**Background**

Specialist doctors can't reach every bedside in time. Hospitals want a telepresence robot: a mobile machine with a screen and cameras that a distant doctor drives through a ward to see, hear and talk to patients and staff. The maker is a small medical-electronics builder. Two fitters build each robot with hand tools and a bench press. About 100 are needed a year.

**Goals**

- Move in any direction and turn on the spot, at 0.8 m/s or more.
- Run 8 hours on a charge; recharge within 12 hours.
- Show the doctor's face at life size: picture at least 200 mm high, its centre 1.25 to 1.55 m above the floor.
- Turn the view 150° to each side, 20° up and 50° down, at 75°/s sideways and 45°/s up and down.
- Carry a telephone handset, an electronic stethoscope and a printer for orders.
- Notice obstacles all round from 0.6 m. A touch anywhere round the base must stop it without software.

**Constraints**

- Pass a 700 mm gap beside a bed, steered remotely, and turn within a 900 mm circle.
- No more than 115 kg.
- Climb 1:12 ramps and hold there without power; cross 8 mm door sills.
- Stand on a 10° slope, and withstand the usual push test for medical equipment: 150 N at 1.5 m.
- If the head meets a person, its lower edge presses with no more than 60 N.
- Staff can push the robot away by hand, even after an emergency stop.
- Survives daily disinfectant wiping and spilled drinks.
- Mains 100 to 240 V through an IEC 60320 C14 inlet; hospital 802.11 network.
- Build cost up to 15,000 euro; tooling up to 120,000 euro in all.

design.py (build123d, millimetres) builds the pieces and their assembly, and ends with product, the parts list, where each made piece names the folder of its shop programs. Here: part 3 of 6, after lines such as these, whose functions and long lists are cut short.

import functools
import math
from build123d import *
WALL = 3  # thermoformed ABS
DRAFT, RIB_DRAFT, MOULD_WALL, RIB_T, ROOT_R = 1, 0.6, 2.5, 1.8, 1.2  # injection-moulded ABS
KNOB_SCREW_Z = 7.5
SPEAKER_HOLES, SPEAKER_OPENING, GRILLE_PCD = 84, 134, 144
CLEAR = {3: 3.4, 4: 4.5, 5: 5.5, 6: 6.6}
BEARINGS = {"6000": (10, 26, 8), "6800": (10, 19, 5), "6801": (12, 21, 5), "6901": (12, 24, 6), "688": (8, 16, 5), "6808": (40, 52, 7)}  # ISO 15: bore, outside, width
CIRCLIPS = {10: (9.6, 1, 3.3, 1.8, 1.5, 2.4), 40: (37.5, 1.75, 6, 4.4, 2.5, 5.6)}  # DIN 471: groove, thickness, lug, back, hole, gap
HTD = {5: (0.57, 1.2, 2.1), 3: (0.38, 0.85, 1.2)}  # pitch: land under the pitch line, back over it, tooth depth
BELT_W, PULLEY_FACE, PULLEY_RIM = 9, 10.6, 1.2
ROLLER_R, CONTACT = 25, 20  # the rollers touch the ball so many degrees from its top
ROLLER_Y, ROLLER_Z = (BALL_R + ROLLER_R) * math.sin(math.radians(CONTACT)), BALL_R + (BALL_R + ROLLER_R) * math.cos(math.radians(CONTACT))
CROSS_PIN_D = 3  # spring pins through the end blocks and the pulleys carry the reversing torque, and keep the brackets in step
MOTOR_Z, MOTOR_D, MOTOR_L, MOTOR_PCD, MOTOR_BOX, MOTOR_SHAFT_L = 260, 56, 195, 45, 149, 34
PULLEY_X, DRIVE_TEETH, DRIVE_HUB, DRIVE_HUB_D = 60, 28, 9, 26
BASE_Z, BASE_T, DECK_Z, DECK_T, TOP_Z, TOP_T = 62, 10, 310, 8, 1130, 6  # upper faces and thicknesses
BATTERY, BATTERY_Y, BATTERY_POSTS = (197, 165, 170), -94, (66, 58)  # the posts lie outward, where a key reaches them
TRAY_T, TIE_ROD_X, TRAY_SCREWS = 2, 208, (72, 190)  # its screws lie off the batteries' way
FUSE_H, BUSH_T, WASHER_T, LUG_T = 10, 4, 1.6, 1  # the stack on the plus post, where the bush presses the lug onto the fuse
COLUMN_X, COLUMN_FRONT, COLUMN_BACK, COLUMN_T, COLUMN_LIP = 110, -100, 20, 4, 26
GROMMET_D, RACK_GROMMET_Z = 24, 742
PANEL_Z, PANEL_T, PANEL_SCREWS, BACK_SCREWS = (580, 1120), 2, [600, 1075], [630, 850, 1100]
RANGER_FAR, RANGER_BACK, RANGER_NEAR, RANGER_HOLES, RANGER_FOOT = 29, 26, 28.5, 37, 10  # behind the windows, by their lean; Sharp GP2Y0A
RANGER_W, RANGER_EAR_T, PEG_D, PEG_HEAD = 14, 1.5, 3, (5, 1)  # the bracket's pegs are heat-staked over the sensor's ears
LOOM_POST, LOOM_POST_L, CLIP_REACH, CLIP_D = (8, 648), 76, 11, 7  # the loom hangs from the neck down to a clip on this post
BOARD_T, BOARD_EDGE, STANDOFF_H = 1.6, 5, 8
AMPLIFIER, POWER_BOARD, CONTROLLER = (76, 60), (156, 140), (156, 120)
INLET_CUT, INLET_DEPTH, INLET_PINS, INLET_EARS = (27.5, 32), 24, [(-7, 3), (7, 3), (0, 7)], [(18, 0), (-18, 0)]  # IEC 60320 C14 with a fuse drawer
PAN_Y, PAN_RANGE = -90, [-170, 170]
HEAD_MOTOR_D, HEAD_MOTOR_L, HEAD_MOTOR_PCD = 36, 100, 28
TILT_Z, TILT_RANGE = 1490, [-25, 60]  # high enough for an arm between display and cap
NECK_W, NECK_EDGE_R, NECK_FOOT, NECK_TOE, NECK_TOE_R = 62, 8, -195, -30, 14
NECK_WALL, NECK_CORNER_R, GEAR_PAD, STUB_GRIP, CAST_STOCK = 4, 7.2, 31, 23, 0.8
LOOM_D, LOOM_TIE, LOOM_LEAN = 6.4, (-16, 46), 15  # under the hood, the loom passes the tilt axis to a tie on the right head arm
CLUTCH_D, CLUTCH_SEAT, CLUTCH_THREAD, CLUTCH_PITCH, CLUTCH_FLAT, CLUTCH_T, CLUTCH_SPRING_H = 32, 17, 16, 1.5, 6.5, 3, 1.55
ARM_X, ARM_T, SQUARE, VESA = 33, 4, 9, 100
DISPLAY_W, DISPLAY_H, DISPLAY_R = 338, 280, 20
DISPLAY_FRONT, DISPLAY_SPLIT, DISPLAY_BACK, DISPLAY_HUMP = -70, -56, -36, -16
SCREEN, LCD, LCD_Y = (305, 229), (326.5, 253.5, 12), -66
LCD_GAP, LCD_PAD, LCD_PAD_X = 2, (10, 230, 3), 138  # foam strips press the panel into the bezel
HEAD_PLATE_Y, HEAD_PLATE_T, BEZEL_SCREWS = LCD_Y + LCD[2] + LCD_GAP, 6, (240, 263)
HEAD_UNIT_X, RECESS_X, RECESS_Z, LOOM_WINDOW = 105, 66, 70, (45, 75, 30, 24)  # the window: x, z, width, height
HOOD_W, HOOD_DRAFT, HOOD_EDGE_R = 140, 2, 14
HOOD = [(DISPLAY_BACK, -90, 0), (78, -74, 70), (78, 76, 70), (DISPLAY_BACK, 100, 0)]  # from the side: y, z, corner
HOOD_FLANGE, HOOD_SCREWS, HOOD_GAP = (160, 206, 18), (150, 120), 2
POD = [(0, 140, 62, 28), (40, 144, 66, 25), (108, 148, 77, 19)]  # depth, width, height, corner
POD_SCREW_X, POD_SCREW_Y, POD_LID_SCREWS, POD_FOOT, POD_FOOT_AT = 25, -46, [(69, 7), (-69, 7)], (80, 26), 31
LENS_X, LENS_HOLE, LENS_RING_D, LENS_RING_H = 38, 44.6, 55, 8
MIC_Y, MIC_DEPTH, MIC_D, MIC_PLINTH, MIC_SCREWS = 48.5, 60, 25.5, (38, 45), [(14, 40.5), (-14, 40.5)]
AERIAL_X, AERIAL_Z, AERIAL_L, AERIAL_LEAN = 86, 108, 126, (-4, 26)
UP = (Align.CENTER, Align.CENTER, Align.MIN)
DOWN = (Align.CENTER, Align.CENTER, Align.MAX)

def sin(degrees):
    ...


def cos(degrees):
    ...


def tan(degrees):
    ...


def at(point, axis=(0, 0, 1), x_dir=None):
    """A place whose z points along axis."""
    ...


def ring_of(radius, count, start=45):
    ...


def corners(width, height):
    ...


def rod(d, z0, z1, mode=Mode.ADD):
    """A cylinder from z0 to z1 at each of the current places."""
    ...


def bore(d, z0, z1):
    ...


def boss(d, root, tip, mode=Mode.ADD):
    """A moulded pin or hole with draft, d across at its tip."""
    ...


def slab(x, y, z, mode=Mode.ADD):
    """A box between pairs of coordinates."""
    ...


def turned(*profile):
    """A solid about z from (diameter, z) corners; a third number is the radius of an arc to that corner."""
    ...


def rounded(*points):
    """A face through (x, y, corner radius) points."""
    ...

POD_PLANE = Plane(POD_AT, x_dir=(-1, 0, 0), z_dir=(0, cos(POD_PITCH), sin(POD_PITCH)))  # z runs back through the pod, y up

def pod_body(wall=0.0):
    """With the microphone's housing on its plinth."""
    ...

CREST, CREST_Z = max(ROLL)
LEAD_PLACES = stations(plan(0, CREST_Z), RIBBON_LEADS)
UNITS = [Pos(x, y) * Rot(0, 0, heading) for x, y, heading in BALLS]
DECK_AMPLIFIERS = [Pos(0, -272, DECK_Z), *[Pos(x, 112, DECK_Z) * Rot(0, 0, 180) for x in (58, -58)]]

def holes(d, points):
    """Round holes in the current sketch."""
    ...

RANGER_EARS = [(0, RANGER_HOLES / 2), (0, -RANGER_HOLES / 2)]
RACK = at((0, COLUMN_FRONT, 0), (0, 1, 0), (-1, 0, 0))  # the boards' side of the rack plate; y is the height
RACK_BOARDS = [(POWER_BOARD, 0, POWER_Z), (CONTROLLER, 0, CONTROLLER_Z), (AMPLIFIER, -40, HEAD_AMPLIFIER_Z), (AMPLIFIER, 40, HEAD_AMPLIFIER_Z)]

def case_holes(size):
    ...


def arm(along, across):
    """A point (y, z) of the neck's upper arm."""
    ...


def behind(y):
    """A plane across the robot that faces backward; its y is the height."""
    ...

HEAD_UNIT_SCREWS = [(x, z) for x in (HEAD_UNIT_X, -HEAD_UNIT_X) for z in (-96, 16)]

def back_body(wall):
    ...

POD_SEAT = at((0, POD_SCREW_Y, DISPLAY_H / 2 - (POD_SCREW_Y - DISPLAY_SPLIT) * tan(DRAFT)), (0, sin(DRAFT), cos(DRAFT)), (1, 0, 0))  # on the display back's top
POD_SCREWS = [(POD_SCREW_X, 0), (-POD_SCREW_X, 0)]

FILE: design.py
def make_display_back():
    outside, inside = back_body(0), back_body(WALL)
    seat, skin, (x, z, width, height) = HEAD_PLATE_Y + HEAD_PLATE_T, DISPLAY_HUMP - WALL, LOOM_WINDOW
    with BuildPart() as back:
        add(outside)
        add(inside, mode=Mode.SUBTRACT)
        with Locations(behind(0)):
            with Locations(*corners(*BEZEL_SCREWS)):
                boss(13, DISPLAY_BACK - 2, seat)
                bore(4, seat, DISPLAY_BACK)
                boss(7.4, DISPLAY_BACK, seat + 4, Mode.SUBTRACT)
            with Locations(*corners(VESA, VESA)):
                boss(12, DISPLAY_BACK - 1, seat)
                bore(7, seat, DISPLAY_BACK)  # knurled steel sleeves take the screws' clamp
            with Locations(*corners(*HOOD_SCREWS)):
                boss(6.5, skin, skin - 4.5)
                bore(2.3, skin - 4.5, DISPLAY_HUMP)
            with Locations((AERIAL_X, AERIAL_Z), (-AERIAL_X, AERIAL_Z)):
                bore(6.6, skin, 0)
        with BuildSketch(behind(DISPLAY_HUMP)):  # vents
            with Locations((HEAD_UNIT_X, -40), (-HEAD_UNIT_X, -40)):
                with GridLocations(0, 9, 1, 9):
                    SlotOverall(44, 3)
        extrude(amount=-WALL, mode=Mode.SUBTRACT)
        with BuildSketch(Plane((x, DISPLAY_HUMP, z), x_dir=(1, 0, 0), z_dir=(0, -1, 0))):  # the loom's way in, under the hood
            RectangleRounded(width, height, 5)
        extrude(amount=skin - DISPLAY_BACK, taper=3, mode=Mode.SUBTRACT)
        with Locations(POD_SEAT * Rot(DRAFT, 0, 0)):
            slab((-12, 12), (-6, 6), (-WALL - 1, 1), Mode.SUBTRACT)
            with Locations(*POD_SCREWS):
                bore(CLEAR[3], -WALL - 1, 1)
    return back.part


def hood_body(wall):
    half, depth = HOOD_W / 2 - wall, 100
    lean = depth * tan(HOOD_DRAFT)
    above = rounded((-half, 0, 0), (half, 0, 0), (half - lean, depth, 0), (lean - half, depth, 0))
    with BuildPart(mode=Mode.PRIVATE) as body:
        with BuildSketch(Plane.YZ):
            add(rounded(*HOOD))
            if wall:
                offset(amount=-wall)
        extrude(amount=HOOD_W, both=True)
        extrude(Pos(0, DISPLAY_HUMP) * above, DISPLAY_H, both=True, mode=Mode.INTERSECT)
        cheeks = body.faces().sort_by(Axis.X)
        fillet([edge for edge in cheeks[0].edges() + cheeks[-1].edges() if edge.center().Y > DISPLAY_HUMP + 1], HOOD_EDGE_R - wall)
    return body.part


def make_tilt_hood():
    """Tilts with the display, astride the neck, and covers the arms, their stops and the loom."""
    outside, inside = hood_body(0), hood_body(MOULD_WALL)
    with BuildPart() as hood:
        with BuildSketch(behind(DISPLAY_HUMP)):
            RectangleRounded(*HOOD_FLANGE)
            holes(CLEAR[3], corners(*HOOD_SCREWS))
        extrude(amount=MOULD_WALL)
        add(outside)
        fillet(hood.faces().filter_by(Axis.Y).sort_by(Axis.Y)[1].inner_wires().sort_by(SortBy.LENGTH)[-1].edges(), ROOT_R)
        add(inside, mode=Mode.SUBTRACT)
        with BuildSketch(behind(DISPLAY_HUMP)):
            with Locations((0, RECESS_Z)):
                RectangleRounded(NECK_W + 2 * HOOD_GAP, DISPLAY_H, NECK_EDGE_R, align=(Align.CENTER, Align.MAX))
        extrude(amount=100, taper=-RIB_DRAFT, mode=Mode.SUBTRACT)
    return hood.part


CAMERA_H, CAMERA_SCREW, CAMERA_RIBS = 44.6, 57, (-7, 7)  # the screw lies so far behind the pod's face
CAMERA_SEATS = [at((x, -POD[0][2] / 2 - 0.7, CAMERA_SCREW), (0, -1, 0)) for x in (LENS_X, -LENS_X)]
POD_SOLE = POD_PLANE.location.inverse() * POD_SEAT


def pod_room():
    """The pod's inside, less the ribs that the cameras lie on and the two that take the lid's screws."""
    inside, length, end = pod_body(MOULD_WALL), POD[-1][0], CAMERA_SCREW + 5
    rib = rounded((-1.4, 0, 0), (1.4, 0, 0), (1.4 - end * tan(RIB_DRAFT), end, 0), (end * tan(RIB_DRAFT) - 1.4, end, 0))
    with BuildPart(mode=Mode.PRIVATE) as room:
        add(inside)
        extrude([Plane.XZ.offset(CAMERA_H / 2) * Pos(side * (LENS_X + x), 0) * rib for side in (1, -1) for x in CAMERA_RIBS], 10, mode=Mode.SUBTRACT)
        with BuildSketch():
            with Locations(*[(x + math.copysign(6, x), y) for x, y in POD_LID_SCREWS]):
                SlotCenterToCenter(12, 8)
        extrude(amount=length, taper=RIB_DRAFT, mode=Mode.SUBTRACT)
    return room.part


def pod_moulding():
    """In the pod's own frame; it is drawn from the front, and its hollow foot from below."""
    outside, inside, length = pod_body(), pod_room(), POD[-1][0]
    below, screws = Plane((0, -POD[0][2] / 2, POD_FOOT_AT), x_dir=(1, 0, 0), z_dir=(0, -1, 0)), POD_SOLE.position.Z + 0.8 - POD_FOOT_AT
    inserts = [below.location * Pos(x, screws) for x, _ in POD_SCREWS]
    with BuildPart(mode=Mode.PRIVATE) as pod:
        with BuildSketch(below):
            RectangleRounded(*POD_FOOT, 4)
        extrude(amount=10, taper=DRAFT)
        with BuildSketch(below):
            RectangleRounded(*[size - 2 * RIB_T for size in POD_FOOT], 4 - RIB_T)
        extrude(amount=10, taper=-DRAFT, mode=Mode.SUBTRACT)
        with Locations(*inserts):
            boss(9, 0, 10)
        split(bisect_by=Plane(POD_SOLE))
        add(outside)
        add(inside, mode=Mode.SUBTRACT)
        with BuildSketch():  # the seam round the face
            RectangleRounded(POD[0][1] - 7, POD[0][2] - 7, POD[0][3] - 3.5)
            offset(amount=-0.8, mode=Mode.SUBTRACT)
        extrude(amount=0.6, mode=Mode.SUBTRACT)
        with Locations((LENS_X, 0), (-LENS_X, 0)):
            bore(LENS_HOLE, 0, MOULD_WALL)
        with Locations(*POD_LID_SCREWS):
            bore(2.3, length - 9, length)
        with Locations(*MIC_SCREWS):
            bore(1.7, MIC_DEPTH, MIC_DEPTH + 2 * MOULD_WALL)
        with Locations((0, MIC_Y)):
            boss(20.1, MIC_DEPTH, MIC_DEPTH + 2 * MOULD_WALL, Mode.SUBTRACT)
        with Locations(*inserts):  # cored, and drilled out afterwards
            bore(2.2, -4, 10)
        with Locations(*CAMERA_SEATS):
            bore(CLEAR[4], -4, 0)
            bore(9, 0, 2)
        with Locations(below.location * Pos(0, screws - 1)):  # the cables' way down
            slab((-13, 13), (-6.5, 6.5), (-4, 2), Mode.SUBTRACT)
    return pod.part


def make_camera_pod():
    moulding = pod_moulding()
    with BuildPart() as pod:
        add(moulding)
        with Locations(*[POD_SOLE * Pos(*screw) for screw in POD_SCREWS]):
            bore(4, 0, 9)
    return pod.part


def make_pod_lid():
    outline = Pos(0, 0, -POD[-1][0]) * pod_body().faces().sort_by(Axis.Z)[-1]
    with BuildPart() as lid:
        extrude(outline, 2, dir=(0, 0, 1))
        with Locations(*POD_LID_SCREWS):
            bore(CLEAR[3], 0, 2)
    return lid.part


def make_lens_ring():
    return turned((LENS_HOLE, 0), (LENS_RING_D, 0), (LENS_RING_D, LENS_RING_H - 1), (LENS_RING_D - 2, LENS_RING_H), (LENS_RING_D - 7, LENS_RING_H), (LENS_HOLE, LENS_RING_H - 3))


# ---- Bought parts
X, Y, Z = Vector(1, 0, 0), Vector(0, 1, 0), Vector(0, 0, 1)
MOUTHS = {"JST XH": (2.5, 2.5, 5.9, 5), "JST PH": (2, 2, 4.7, 4.5), "JST VH": (4, 0.2, 8.7, 7), "FFC": (0.5, 1, 0.6, 3), "USB-A": (0, 12.4, 4.9, 12), "HDMI": (0, 14.2, 4.9, 9),
          "micro USB": (0, 7.2, 2.2, 6), "jack": (0, 3.6, 3.6, 14), "U.FL": (0, 2.2, 2.2, 0.8), "XT": (0, 10.4, 5.4, 6), "Mini-Fit 1x": (4.2, 1.4, 5.6, 9)}  # width a pin and besides, height, depth
HEAD_MOTOR_SOCKET = {"motor": ("JST XH 6", (3.5, -3.5, -HEAD_MOTOR_L), -Z, X + Y)}
CAMERA_SOCKET = {"usb": ("JST PH 4", (0, 0, 64), Z, Y)}
RANGER_SOCKET = {"signal": ("JST PH 3", (11, 0, 0), -Z, Y)}
SOCKETS = {  # kind, mouth, way out, row of pins
    "Drive motor": {"windings": ("XT30", (36, 12, -MOTOR_BOX), X, Y), "encoder": ("JST XH 6", (36, -8, -MOTOR_BOX), X, Y)},
    "Pan motor": HEAD_MOTOR_SOCKET, "Tilt motor": HEAD_MOTOR_SOCKET, "Zoom camera": CAMERA_SOCKET, "Wide camera": CAMERA_SOCKET,
    "Ranger": RANGER_SOCKET, "Waist ranger": RANGER_SOCKET,
    "Volume encoder": {"signal": ("JST PH 3", (0, 0, -14), -Z, X)},
    "Charger": {"mains": ("Mini-Fit 1x3", (80, 0, 28), X, Y), "output": ("JST VH 4", (-80, 0, 28), -X, Y)},  # Molex Mini-Fit Jr.: the mains plug fits no other socket
    "Computer": {"supply": ("JST VH 2", (-66, -80, 28), -Y, X), "serial": ("JST XH 3", (-36, -80, 36), -Y, X), "video": ("HDMI", (0, 80, 12), Y, X), "head": ("USB-A", (22, 80, 12), Y, X),
                 "outlets": ("JST PH 4", (-20, 80, 12), Y, X), "audio": ("JST XH 2", (-30, 80, 32), Y, X), "printer": ("USB-A", (-10, -66, 48), Z, X), "ports": ("USB-A", (66, 30, 48), Z, X)},
    "Printer": {"usb": ("micro USB", (-10, -26.8, -24), -Y, X)},
    "Port module": {"usb": ("micro USB", (0, 11.8, -18), Y, X), "handset": ("jack", (-20, -4, 2), Z, X), "scope": ("jack", (20, -4, 2), Z, X)},
    "LCD panel": {"panel": ("FFC 20", (10, -20, LCD[2] + 2), X, Y)},
    "LCD controller": {"video": ("HDMI", (8, 10, 11), Y, X), "supply": ("JST PH 2", (-16, 10, 11), Y, X), "panel": ("FFC 20", (-28, -20, 3), -X, Y)},
    "Radio hub": {"usb": ("micro USB", (18, 10, 7), Y, X), "Zoom camera": ("JST PH 4", (4, 10, 16), Y, X), "Wide camera": ("JST PH 4", (-9, 10, 16), Y, X), "microphone": ("JST PH 2", (-9, 10, 6), Y, X),
                  "supply": ("JST PH 3", (5, 10, 8), Y, X), "aerial 1": ("U.FL", (-22, 10, 16), Y, Z), "aerial 2": ("U.FL", (-22, 10, 7), Y, Z)},
}
SPEAKER_TAGS = (0, 38, -20)


def cut_sockets(unit):
    for kind, mouth, out, row in SOCKETS.get(unit, {}).values():
        series = kind.rstrip("0123456789 ")
        pitch, ends, height, depth = MOUTHS[series]
        with Locations(at(mouth, out, row)):
            Box(pitch * int(kind[len(series):] or 0) + ends, height, depth, align=DOWN, mode=Mode.SUBTRACT)


def make_tie_mount():
    with BuildPart() as mount:
        Box(19, 19, 1.5, align=UP)
        Box(9, 5, 4.2, align=UP)
        slab((-2.2, 2.2), (-3, 3), (1.5, 3), Mode.SUBTRACT)
    return mount.part


def make_screw(name):
    standard, size = name.split()
    d, length = map(float, size.lstrip("M").split("x"))
    tip = [(0, -length), (0.8 * d, -length), (d, 0.1 * d - length)]
    wide = {"ISO4762": 1.5 * d + 1, "ISO7380": min(1.9 * d, 10.5)}.get(standard, 1.89 * d)
    head = {"ISO4762": [(d, 0), (wide, 0), (wide, 0.9 * d), (0.9 * wide, d), (0, d)],
            "ISO7380": [(d, 0), (wide, 0), (wide, 0.08 * d), (0.8 * d, 0.55 * d, -d), (0, 0.55 * d)],
            "TAPPING": [(d, 0), (wide, 0), (wide, 0.48 * d), (1.25 * d, 0.83 * d, -d), (0, 0.83 * d)],
            "ISO10642": [(d, -0.62 * d), (2.24 * d, 0), (0, 0)]}.get(standard, [(d, 0), (0, 0)])
    body = turned(*tip, *head)
    with BuildPart() as screw:
        add(body)
        if standard == "ISO4017":
            with BuildSketch():
                RegularPolygon(0.75 * d + 0.5, 6, major_radius=False)
            extrude(amount=2 * d / 3)
        elif standard != "ROD":
            with BuildSketch(Plane.XY.offset(head[-1][1])):
                RegularPolygon(d * {"ISO4762": 0.4, "ISO4026": 0.25}.get(standard, 0.31), 6, major_radius=False)
            extrude(amount=-0.35 * d, mode=Mode.SUBTRACT)
    return screw.part


def make_sleeve(inside, outside, length):
    """Washers, shims, pins and retaining rings."""
    return turned((inside, 0), (outside, 0), (outside, length), (inside, length))


def make_spring_pin(d, length, taper):
    """ISO 8752, as it sits in its hole."""
    wall = d / 5
    with BuildPart() as pin:
        rod(d, -length, 0)
        chamfer(pin.edges().filter_by(GeomType.CIRCLE), taper, wall / 2)
        bore(d - 2 * wall, -length, 0)
        slab((-0.06 * d, 0.06 * d), (-d, 0), (-length, 0), Mode.SUBTRACT)
    return pin.part


def make_nut(d, flats, height):
    with BuildPart() as nut:
        with BuildSketch():
            RegularPolygon(flats / 2, 6, major_radius=False)
            Circle(d / 2, mode=Mode.SUBTRACT)
        extrude(amount=height)
    return nut.part


def make_lock_nut():
    body = make_nut(6, 10, 5.2)
    with BuildPart() as nut:
        add(body)
        add(turned((6, 5.2), (9.4, 5.2), (8, 7), (6, 7)))
    return nut.part


def make_circlip(shaft):
    groove, thickness, lug, back, hole, gap = CIRCLIPS[shaft]
    across, inner = gap / 2 + hole, groove / 2
    with BuildPart() as ring:
        with BuildSketch():
            with Locations((0, 0.2 * back)):
                Circle(inner + 0.8 * back)
            Rectangle(gap + 4 * hole, inner + lug, align=(Align.CENTER, Align.MAX))
            Circle(inner + lug, mode=Mode.INTERSECT)
            Circle(inner, mode=Mode.SUBTRACT)
            Rectangle(gap, groove, align=(Align.CENTER, Align.MAX), mode=Mode.SUBTRACT)
            holes(hole, [(x, -math.sqrt((inner + lug - hole) ** 2 - across**2)) for x in (across, -across)])
        extrude(amount=thickness)
    return ring.part


def make_clutch_spring():
    """DIN 2093, as the nut flattens it."""
    return turned((31.5, 0), (31.5, 1.25), (16.3, CLUTCH_SPRING_H), (16.3, CLUTCH_SPRING_H - 1.25))


def make_loom_clip():
    with BuildPart() as clip:
        slab((-5, CLIP_REACH), (-5, 5), (0, 2))
        with Locations(at((CLIP_REACH, 0, CLIP_D / 2 + 2), (0, 1, 0))):
            rod(CLIP_D + 3.8, -5, 5)
            bore(CLIP_D, -5, 5)
        bore(CLEAR[4], 0, 2)
    return clip.part


def make_standoff(d=3, across=5.5, height=STANDOFF_H, stud=5):
    with BuildPart() as standoff:
        with BuildSketch():
            RegularPolygon(across / 2, 6, major_radius=False)
        extrude(amount=height)
        rod(d, -stud, 0)
        bore(d, height - 6, height)
    return standoff.part


def make_inner_ring(size):
    d, outside, width = BEARINGS[size]
    return make_sleeve(d, d + 0.32 * (outside - d), width)


def make_outer_ring(size):
    d, outside, width = BEARINGS[size]
    gap, land = d + 0.32 * (outside - d) + 0.06, d + 0.7 * (outside - d)
    return turned((gap, 0.3), (land, 0.3), (land, 0), (outside, 0), (outside, width), (land, width), (land, width - 0.3), (gap, width - 0.3))


def pitch_radius(pitch, teeth):
    return pitch * teeth / (2 * math.pi)


PULLEY_END = PULLEY_FACE / 2 + PULLEY_RIM


def make_pulley(pitch, teeth, shaft, hub_d, hub_l, hole, pinned=False):
    """HTD pulley; the belt's middle lies on z = 0, the hub above it, the set screw or cross pin along x."""
    land, _, depth = HTD[pitch]
    radius = pitch_radius(pitch, teeth) - land
    with BuildPart() as pulley:
        with BuildSketch():
            Circle(radius)
            with PolarLocations(radius, teeth):
                SlotOverall(2 * depth + 0.2, 0.62 * pitch, mode=Mode.SUBTRACT)
        extrude(amount=PULLEY_FACE / 2, both=True)
        for side in (1, -1):
            rod(2 * radius + pitch + 1.5, side * PULLEY_FACE / 2, side * PULLEY_END)
        rod(hub_d, PULLEY_END, PULLEY_END + hub_l)
        bore(shaft, -20, 30)
        with Locations(at((0, 0, PULLEY_END + hub_l / 2), (1, 0, 0))):
            bore(hole, -hub_d * pinned, hub_d)
    return pulley.part


def make_belt(pitch, wheels):
    """An HTD belt round (x, y, teeth) pulleys, anticlockwise; its teeth are left off."""
    land, back, _ = HTD[pitch]
    circles = [(Vector(x, y), pitch_radius(pitch, teeth)) for x, y, teeth in wheels]
    normals = [math.degrees(math.atan2((b - a).Y, (b - a).X) - math.acos((ra - rb) / (b - a).length)) for (a, ra), (b, rb) in zip(circles, [*circles[1:], circles[0]])]

    def loop(height):
        arcs = []
        for k, (centre, radius) in enumerate(circles):
            start, wrap = normals[k - 1], (normals[k] - normals[k - 1]) % 360
            arcs.append(Edge.make_three_point_arc(*[centre + Vector(cos(start + wrap * t), sin(start + wrap * t)) * (radius + height) for t in (0, 0.5, 1)]))
        return Wire([*arcs, *[Edge.make_line(arcs[k - 1] @ 1, arc @ 0) for k, arc in enumerate(arcs)]])

    with BuildPart() as belt:
        extrude(Face(loop(back), [loop(-land)]), BELT_W / 2, both=True)
    return belt.part


def make_drive_motor():
    body = turned((10.06, 2), (26, 2), (26, 0), (MOTOR_D, 0), (MOTOR_D, -44), (MOTOR_D - 2, -45), (MOTOR_D - 2, -MOTOR_BOX - 16), (44, -MOTOR_BOX - 16), (44, -MOTOR_L), (0, -MOTOR_L),
                  (0, -16), (14, -16), (14, -12), (10.06, -12))
    with BuildPart() as motor:
        add(body)
        slab((0, 36), (-20, 20), (-MOTOR_BOX - 12, 12 - MOTOR_BOX))
        cut_sockets("Drive motor")
        with Locations(*ring_of(MOTOR_PCD / 2, 4)):
            bore(5, 0, -10)
    return motor.part


def make_head_motor():
    body = turned((6.06, 2.4), (22, 2.4), (22, 0), (HEAD_MOTOR_D, 0), (HEAD_MOTOR_D, -29), (HEAD_MOTOR_D - 1, -30), (HEAD_MOTOR_D - 1, 14 - HEAD_MOTOR_L), (32, 14 - HEAD_MOTOR_L),
                  (32, -HEAD_MOTOR_L), (0, -HEAD_MOTOR_L), (0, -16), (10, -16), (10, -12), (6.06, -12))
    with BuildPart() as motor:
        add(body)
        with Locations(*ring_of(HEAD_MOTOR_PCD / 2, 4)):
            bore(3, 0, -7)
        cut_sockets("Pan motor")
    return motor.part


def make_motor_shaft(d, length, flat_at=None):
    """With a flat, or else cross-drilled."""
    body = turned((0, -15.9), (d + 3.8, -15.9), (d + 3.8, -12.1), (d, -12.1), (d, length - 0.5), (d - 1, length), (0, length))
    with BuildPart() as shaft:
        add(body)
        if flat_at:
            slab((flat_at, d), (-d, d), (length - 15, length), Mode.SUBTRACT)
        else:
            with Locations(at((0, 0, length - DRIVE_HUB / 2), (1, 0, 0))):
                bore(CROSS_PIN_D, -d, d)
    return shaft.part


def make_battery():
    with BuildPart() as battery:
        with BuildSketch():
            RectangleRounded(*BATTERY[:2], 6)
        extrude(amount=BATTERY[2])
        with Locations(*[(BATTERY_POSTS[0], side * BATTERY_POSTS[1], BATTERY[2]) for side in (1, -1)]):
            rod(16, 0, 4)
            bore(6, -9, 4)
    return battery.part


def make_post_fuse():
    with BuildPart() as fuse:
        Box(20, 22, FUSE_H, align=UP)
        bore(8.4, 0, FUSE_H)
    return fuse.part


def make_boot(room, stack):
    """A hood that grips the head of a terminal's bolt, which stands on a stack of that height; the lead leaves toward -x."""
    with BuildPart() as boot:
        rod(room + 3, -3.5, stack + 10)
        slab((-room / 2 - 12, 0), (-9, 9), (-3.5, stack + 10))
        bore(room, -4, stack + 0.5)
        slab((-room, -7.5), (-7.5, 7.5), (-4, stack + 8.5), Mode.SUBTRACT)
        with BuildSketch(Plane.XY.offset(stack)):
            RegularPolygon(4.95, 6, major_radius=False)
        extrude(amount=4, mode=Mode.SUBTRACT)
    return boot.part


def make_case(size, unit):
    """An enclosed unit with two mounting flanges and vents in its lid."""
    width, height, depth = size
    with BuildPart() as case:
        with BuildSketch():
            RectangleRounded(width, height, 3)
        extrude(amount=depth)
        slab((12 - width / 2, width / 2 - 12), (-height / 2 - 13, height / 2 + 13), (0, 2))
        with Locations(*case_holes(size)):
            bore(CLEAR[3], 0, 2)
        with GridLocations(12, 0, 9, 1):
            slab((-2, 2), (-height / 3, height / 3), (depth - 2, depth), Mode.SUBTRACT)
        cut_sockets(unit)
    return case.part


def make_ranger(body, depth):
    with BuildPart() as ranger:
        with BuildSketch():
            SlotCenterToCenter(RANGER_HOLES, 7.5, rotation=90)
            holes(3.2, RANGER_EARS)
        extrude(amount=RANGER_EAR_T)
        Box(13, 29.5, body, align=UP)
        with Locations((0, 8.5), (0, -8.5)):
            rod(11.5, body, depth)
        slab((6, 14.5), (-5.5, 5.5), (0, 7))
        cut_sockets("Ranger")
    return ranger.part


def make_panel_unit(width, height, depth, proud, recess, name=None):
    """A unit that snaps into the service panel."""
    with BuildPart() as unit:
        Box(width, height, depth, align=DOWN)
        with BuildSketch():
            RectangleRounded(width + 5, height + 5, 2)
        extrude(amount=proud)
        slab((-width / 2 - 0.7, width / 2 + 0.7), (-3, 3), (-PANEL_T - 2, -PANEL_T - 0.25))
        slab((-0.42 * width, 0.42 * width), (0.4 * height - recess[0], 0.4 * height), (proud - recess[1], proud), Mode.SUBTRACT)
        cut_sockets(name)
    return unit.part

def make_mains_inlet():
    width, height = (size - 0.4 for size in INLET_CUT)
    with BuildPart() as inlet:
        Box(width, height, INLET_DEPTH, align=DOWN)
        Box(31, 36, 3, align=UP)
        fillet(inlet.edges().filter_by(Axis.Z), 2)
        with BuildSketch():
            SlotCenterPoint((0, 0), INLET_EARS[0], 9)
            holes(CLEAR[3], INLET_EARS)
        extrude(amount=3)
        with BuildSketch(Plane.XY.offset(3)):
            Polygon((-12.3, -3.3), (12.3, -3.3), (12.3, 8.3), (7.3, 13.3), (-7.3, 13.3), (-12.3, 8.3), align=None)
        extrude(amount=-16.5, mode=Mode.SUBTRACT)
        with Locations(*INLET_PINS):
            slab((-1, 1), (-2, 2), (-14, 1.5))
        slab((-12, 12), (-14.2, -6.2), (2, 3), Mode.SUBTRACT)  # fuse drawer
    return inlet.part


def make_stop_button():
    return turned((0, -45), (21, -45), (21, -13), (22, -13), (22, 0), (29.5, 0), (29.5, 11), (20, 11), (20, 20), (40, 22), (40, 33), (24, 39, -20), (0, 39))


def make_fan():
    with BuildPart() as fan:
        with BuildSketch():
            RectangleRounded(60, 60, 4)
            Circle(28.5, mode=Mode.SUBTRACT)
            holes(4, corners(50, 50))
        extrude(amount=-15)
        rod(26, -15, -1)
        with PolarLocations(20, 7):
            with Locations(Pos(0, 0, -8) * Rot(40, 0, 0)):
                Box(18, 12, 1)
    return fan.part


def make_handset():
    with BuildPart() as handset:
        extrude(Plane.YZ * rounded((0, 0, 4), (46, 0, 4), (56, 18, 8), (134, 18, 8), (144, 0, 4), (190, 0, 4), (186, 38, 22), (0, 38, 12)), 23, both=True)
    return handset.part


def make_stethoscope():
    with BuildPart() as scope:
        extrude(Plane.YZ * rounded((0, 0, 4), (46, 0, 4), (56, 12, 4), (120, 12, 4), (120, 34, 14), (0, 38, 8)), 15, both=True)
        with Locations((0, 102)):
            rod(46, 2, 16)
    return scope.part


def make_volume_encoder():
    with BuildPart() as encoder:
        add(turned((0, -14), (16, -14), (16, -3.05), (7, -3.05), (7, 4), (6.06, 4), (6.06, -5), (9, -5), (9, -8), (0, -8)))
        cut_sockets("Volume encoder")
    return encoder.part


def make_volume_shaft():
    body = turned((0, -7.9), (8.9, -7.9), (8.9, -5.1), (6, -5.1), (6, 12), (0, 12))
    with BuildPart() as shaft:
        add(body)
        slab((1.5, 4), (-4, 4), (4.4, 12), Mode.SUBTRACT)
    return shaft.part


def make_knob():
    body = turned((0, 0), (28, 0), (27, 12), (23, 14, -2.5), (0, 14))
    with BuildPart() as knob:
        add(body)
        with PolarLocations(14.3, 24):
            bore(1.8, 2, 14)
        bore(16, 0, 4)
        bore(6.1, 0, 11.5)  # 6 mm shaft
        with Locations(at((0, 0, KNOB_SCREW_Z), (1, 0, 0))):  # a set screw bears on its flat
            bore(3, 0, 15)
    return knob.part


def make_lcd():
    with BuildPart() as lcd:
        Box(*LCD, align=UP)
        slab((4, 10), (-28, -12), (LCD[2], LCD[2] + 3))
        cut_sockets("LCD panel")
    return lcd.part


def make_lcd_pad():
    with BuildPart() as pad:
        Box(*LCD_PAD, align=DOWN)
    return pad.part


def make_head_unit(name):
    with BuildPart() as unit:
        slab((-28, 28), (-90, 10), (0, 22))
        slab((-5, 5), (-101, 21), (0, 3))
        with Locations(*[(0, z) for _, z in HEAD_UNIT_SCREWS[:2]]):
            bore(CLEAR[3], 0, 3)
        cut_sockets(name)
    return unit.part


def make_camera(front, mouth):
    """A block camera whose barrel ends at front, with its front glass in a recess of mouth across."""
    glass = turned((0, front + 6), (mouth - 6, front + 6), (0, front + 4.2, 64))
    with BuildPart() as camera:
        with BuildSketch(Plane.XY.offset(22)):
            RectangleRounded(42, CAMERA_H, 5)
        extrude(amount=42)
        rod(44, front, 22)
        bore(mouth, front, front + 6)
        add(glass)
        with Locations(at((0, -CAMERA_H / 2, CAMERA_SCREW), (0, 1, 0))):
            bore(4, 0, 10)
        cut_sockets("Zoom camera")
    return camera.part


def make_wide_lens():
    """Its black rim lies all but flush on the pod's face."""
    return turned((0, 4), (37, 4), (37, 0), (52, 0), (50, -1.5), (32, -1.5), (28, 0.5), (0, -1.2, 60))


def make_microphone():
    return turned((0, 0), (20, 8, -10.3), (20, 28), (0, 28))


def make_aerial_socket():
    return turned((0, -8), (9, -8), (9, -WALL), (6.35, -WALL), (6.35, 8), (0, 8))


def make_aerial():
    whip = turned((0, -6), (12, -6), (12, 34), (10.5, 36), (3.4, AERIAL_L - 5), (2, AERIAL_L, -3), (0, AERIAL_L))
    with BuildPart() as aerial:
        rod(10, 2, 16)
        add(Pos(0, 0, 16) * Rot(-90, 0, 0) * whip)
        bore(6.35, 2, 9)
    return aerial.part


def make_grommet(d, wall):
    lip = GROMMET_D + 4
    return turned((d, 2), (lip, 2), (lip, 0), (GROMMET_D, 0), (GROMMET_D, -wall), (lip, -wall), (lip, -wall - 2), (d, -wall - 2))


def make_speaker():
    basket = turned((0, -12), (30, -14), (88, -1), (88, 0), (94, 0), (94, -3), (60, -20), (60, -37), (0, -37))
    with BuildPart() as speaker:
        with BuildSketch():
            RectangleRounded(102, 102, 12)
            Circle(45, mode=Mode.SUBTRACT)
            holes(4.2, corners(SPEAKER_HOLES, SPEAKER_HOLES))
        extrude(amount=-1)
        add(basket)
        slab((-8, 8), (33, 41), (SPEAKER_TAGS[2], -9))
    return speaker.part


# ---- Where the copies lie
def inside(frames, *places):
    return [frame * place for frame in frames for place in places]


def upright(points, z):
    return [Pos(x, y, z) for x, y in points]


def hanging(points, z):
    return [Pos(x, y, z) * Rot(180, 0, 0) for x, y in points]


def along_x(x, y=0, z=0):
    """A place on the x side of its frame that looks outward; its own x is the frame's y."""
    return at((x, y, z), (math.copysign(1, x), 0, 0), (0, 1, 0))


BRACKETS = inside(UNITS, Pos(0, ROLLER_Y, ROLLER_Z) * Rot(90 - CONTACT - 45, 0, 0), Pos(0, -ROLLER_Y, ROLLER_Z) * Rot(90 + CONTACT + 45, 0, 0))  # a quarter turn apart
ENDS = [Pos(), Rot(180, 0, 0)]
CARRIERS = inside(BRACKETS, *ENDS)
HEAD = Pos(0, PAN_Y, TILT_Z)
SCREEN_BACK = HEAD * behind(0).location
IN_POD = HEAD * POD_PLANE.location
BATTERIES = [Pos(0, BATTERY_Y, BASE_Z + TRAY_T) * Rot(0, 0, turn) * Pos(BATTERY[0] / 2 + 0.5, 0) for turn in (0, 180)]
TERMINALS = inside(BATTERIES, *[Pos(BATTERY_POSTS[0], side * BATTERY_POSTS[1], BATTERY[2] + 4) for side in (1, -1)])  # plus, minus
BOARDS = [*[(size, RACK * Pos(x, z)) for size, x, z in RACK_BOARDS], *[(AMPLIFIER, place) for place in DECK_AMPLIFIERS]]
SIDES = [Rot(0, 0, 0), Rot(0, 0, 180)]
LANES = {  # rows of cable tie mounts up the column: side, y, heights
    "supply": (1, -70, [350, 500, 645]), "right row": (1, -40, [370, 470]), "serial": (1, -40, [630]), "mains": (1, -10, [400, 490, 580]), "pan": (1, -25, [765, 870, 950]),
    "command": (-1, -70, [350, 490]), "left row": (-1, -40, [370, 470]), "panel": (-1, -10, [510, 645, 770, 890, 1010]), "volume": (-1, -70, [700, 1010]), "loom": (-1, -40, [650, 780, 910]),
}
DECK_MOUNTS = [(50, -150), (52, -245), (12, 70), (-50, -150), (-52, -245), (-12, 70), (30, -5), (-30, -5)]
MOUNTS = {  # what each sticks to, and its place, with x along the cable
    **{f"{lane} {k + 1}": (f"Column side-{1 + (side < 0)}", at((side * (COLUMN_X - COLUMN_T), y, z), -side * X, Z)) for lane, (side, y, heights) in LANES.items() for k, z in enumerate(heights)},
    **{f"deck {k + 1}": ("Deck-1", at((x, y, DECK_Z), Z, Y)) for k, (x, y) in enumerate(DECK_MOUNTS)},
    **{f"{name} row": ("Deck-1", Pos(x, 32, DECK_Z)) for name, x in (("right", 150), ("left", -150))},
    **{f"battery {k + 1}": ("Deck-1", at((x, y, DECK_Z - DECK_T), -Z, X)) for k, (x, y) in enumerate([(82, -36), (-82, -36), (65, -145), (-65, -145)])},
    "bumper front": ("Deck-1", at((170, 70, DECK_Z), Z, (-1, 1, 0))), "bumper rear": ("Deck-1", at((-112, 150, DECK_Z), Z, -Y)),
    **{f"strip {end}": ("Deck-1", wall.location * at((3, DECK_Z - DECK_T - CREST_Z, -26), -Y, Z)) for end, wall in zip(("front", "rear"), LEAD_PLACES)},
    "neck": ("Neck right-1", HEAD * at((NECK_W / 2 - NECK_WALL, 124, -128), -X, (0, *arm(0, 1)))),
    "arm": ("Head arm right-1", HEAD * at((ARM_X + ARM_T, *LOOM_TIE), X, (0, -sin(LOOM_LEAN), cos(LOOM_LEAN)))),
    **{f"charger {name}": ("Deck-1", at((side * 68, -122, DECK_Z), Z, Y)) for name, side in (("in", 1), ("out", -1))},  # they keep its leads off the column's edges
}
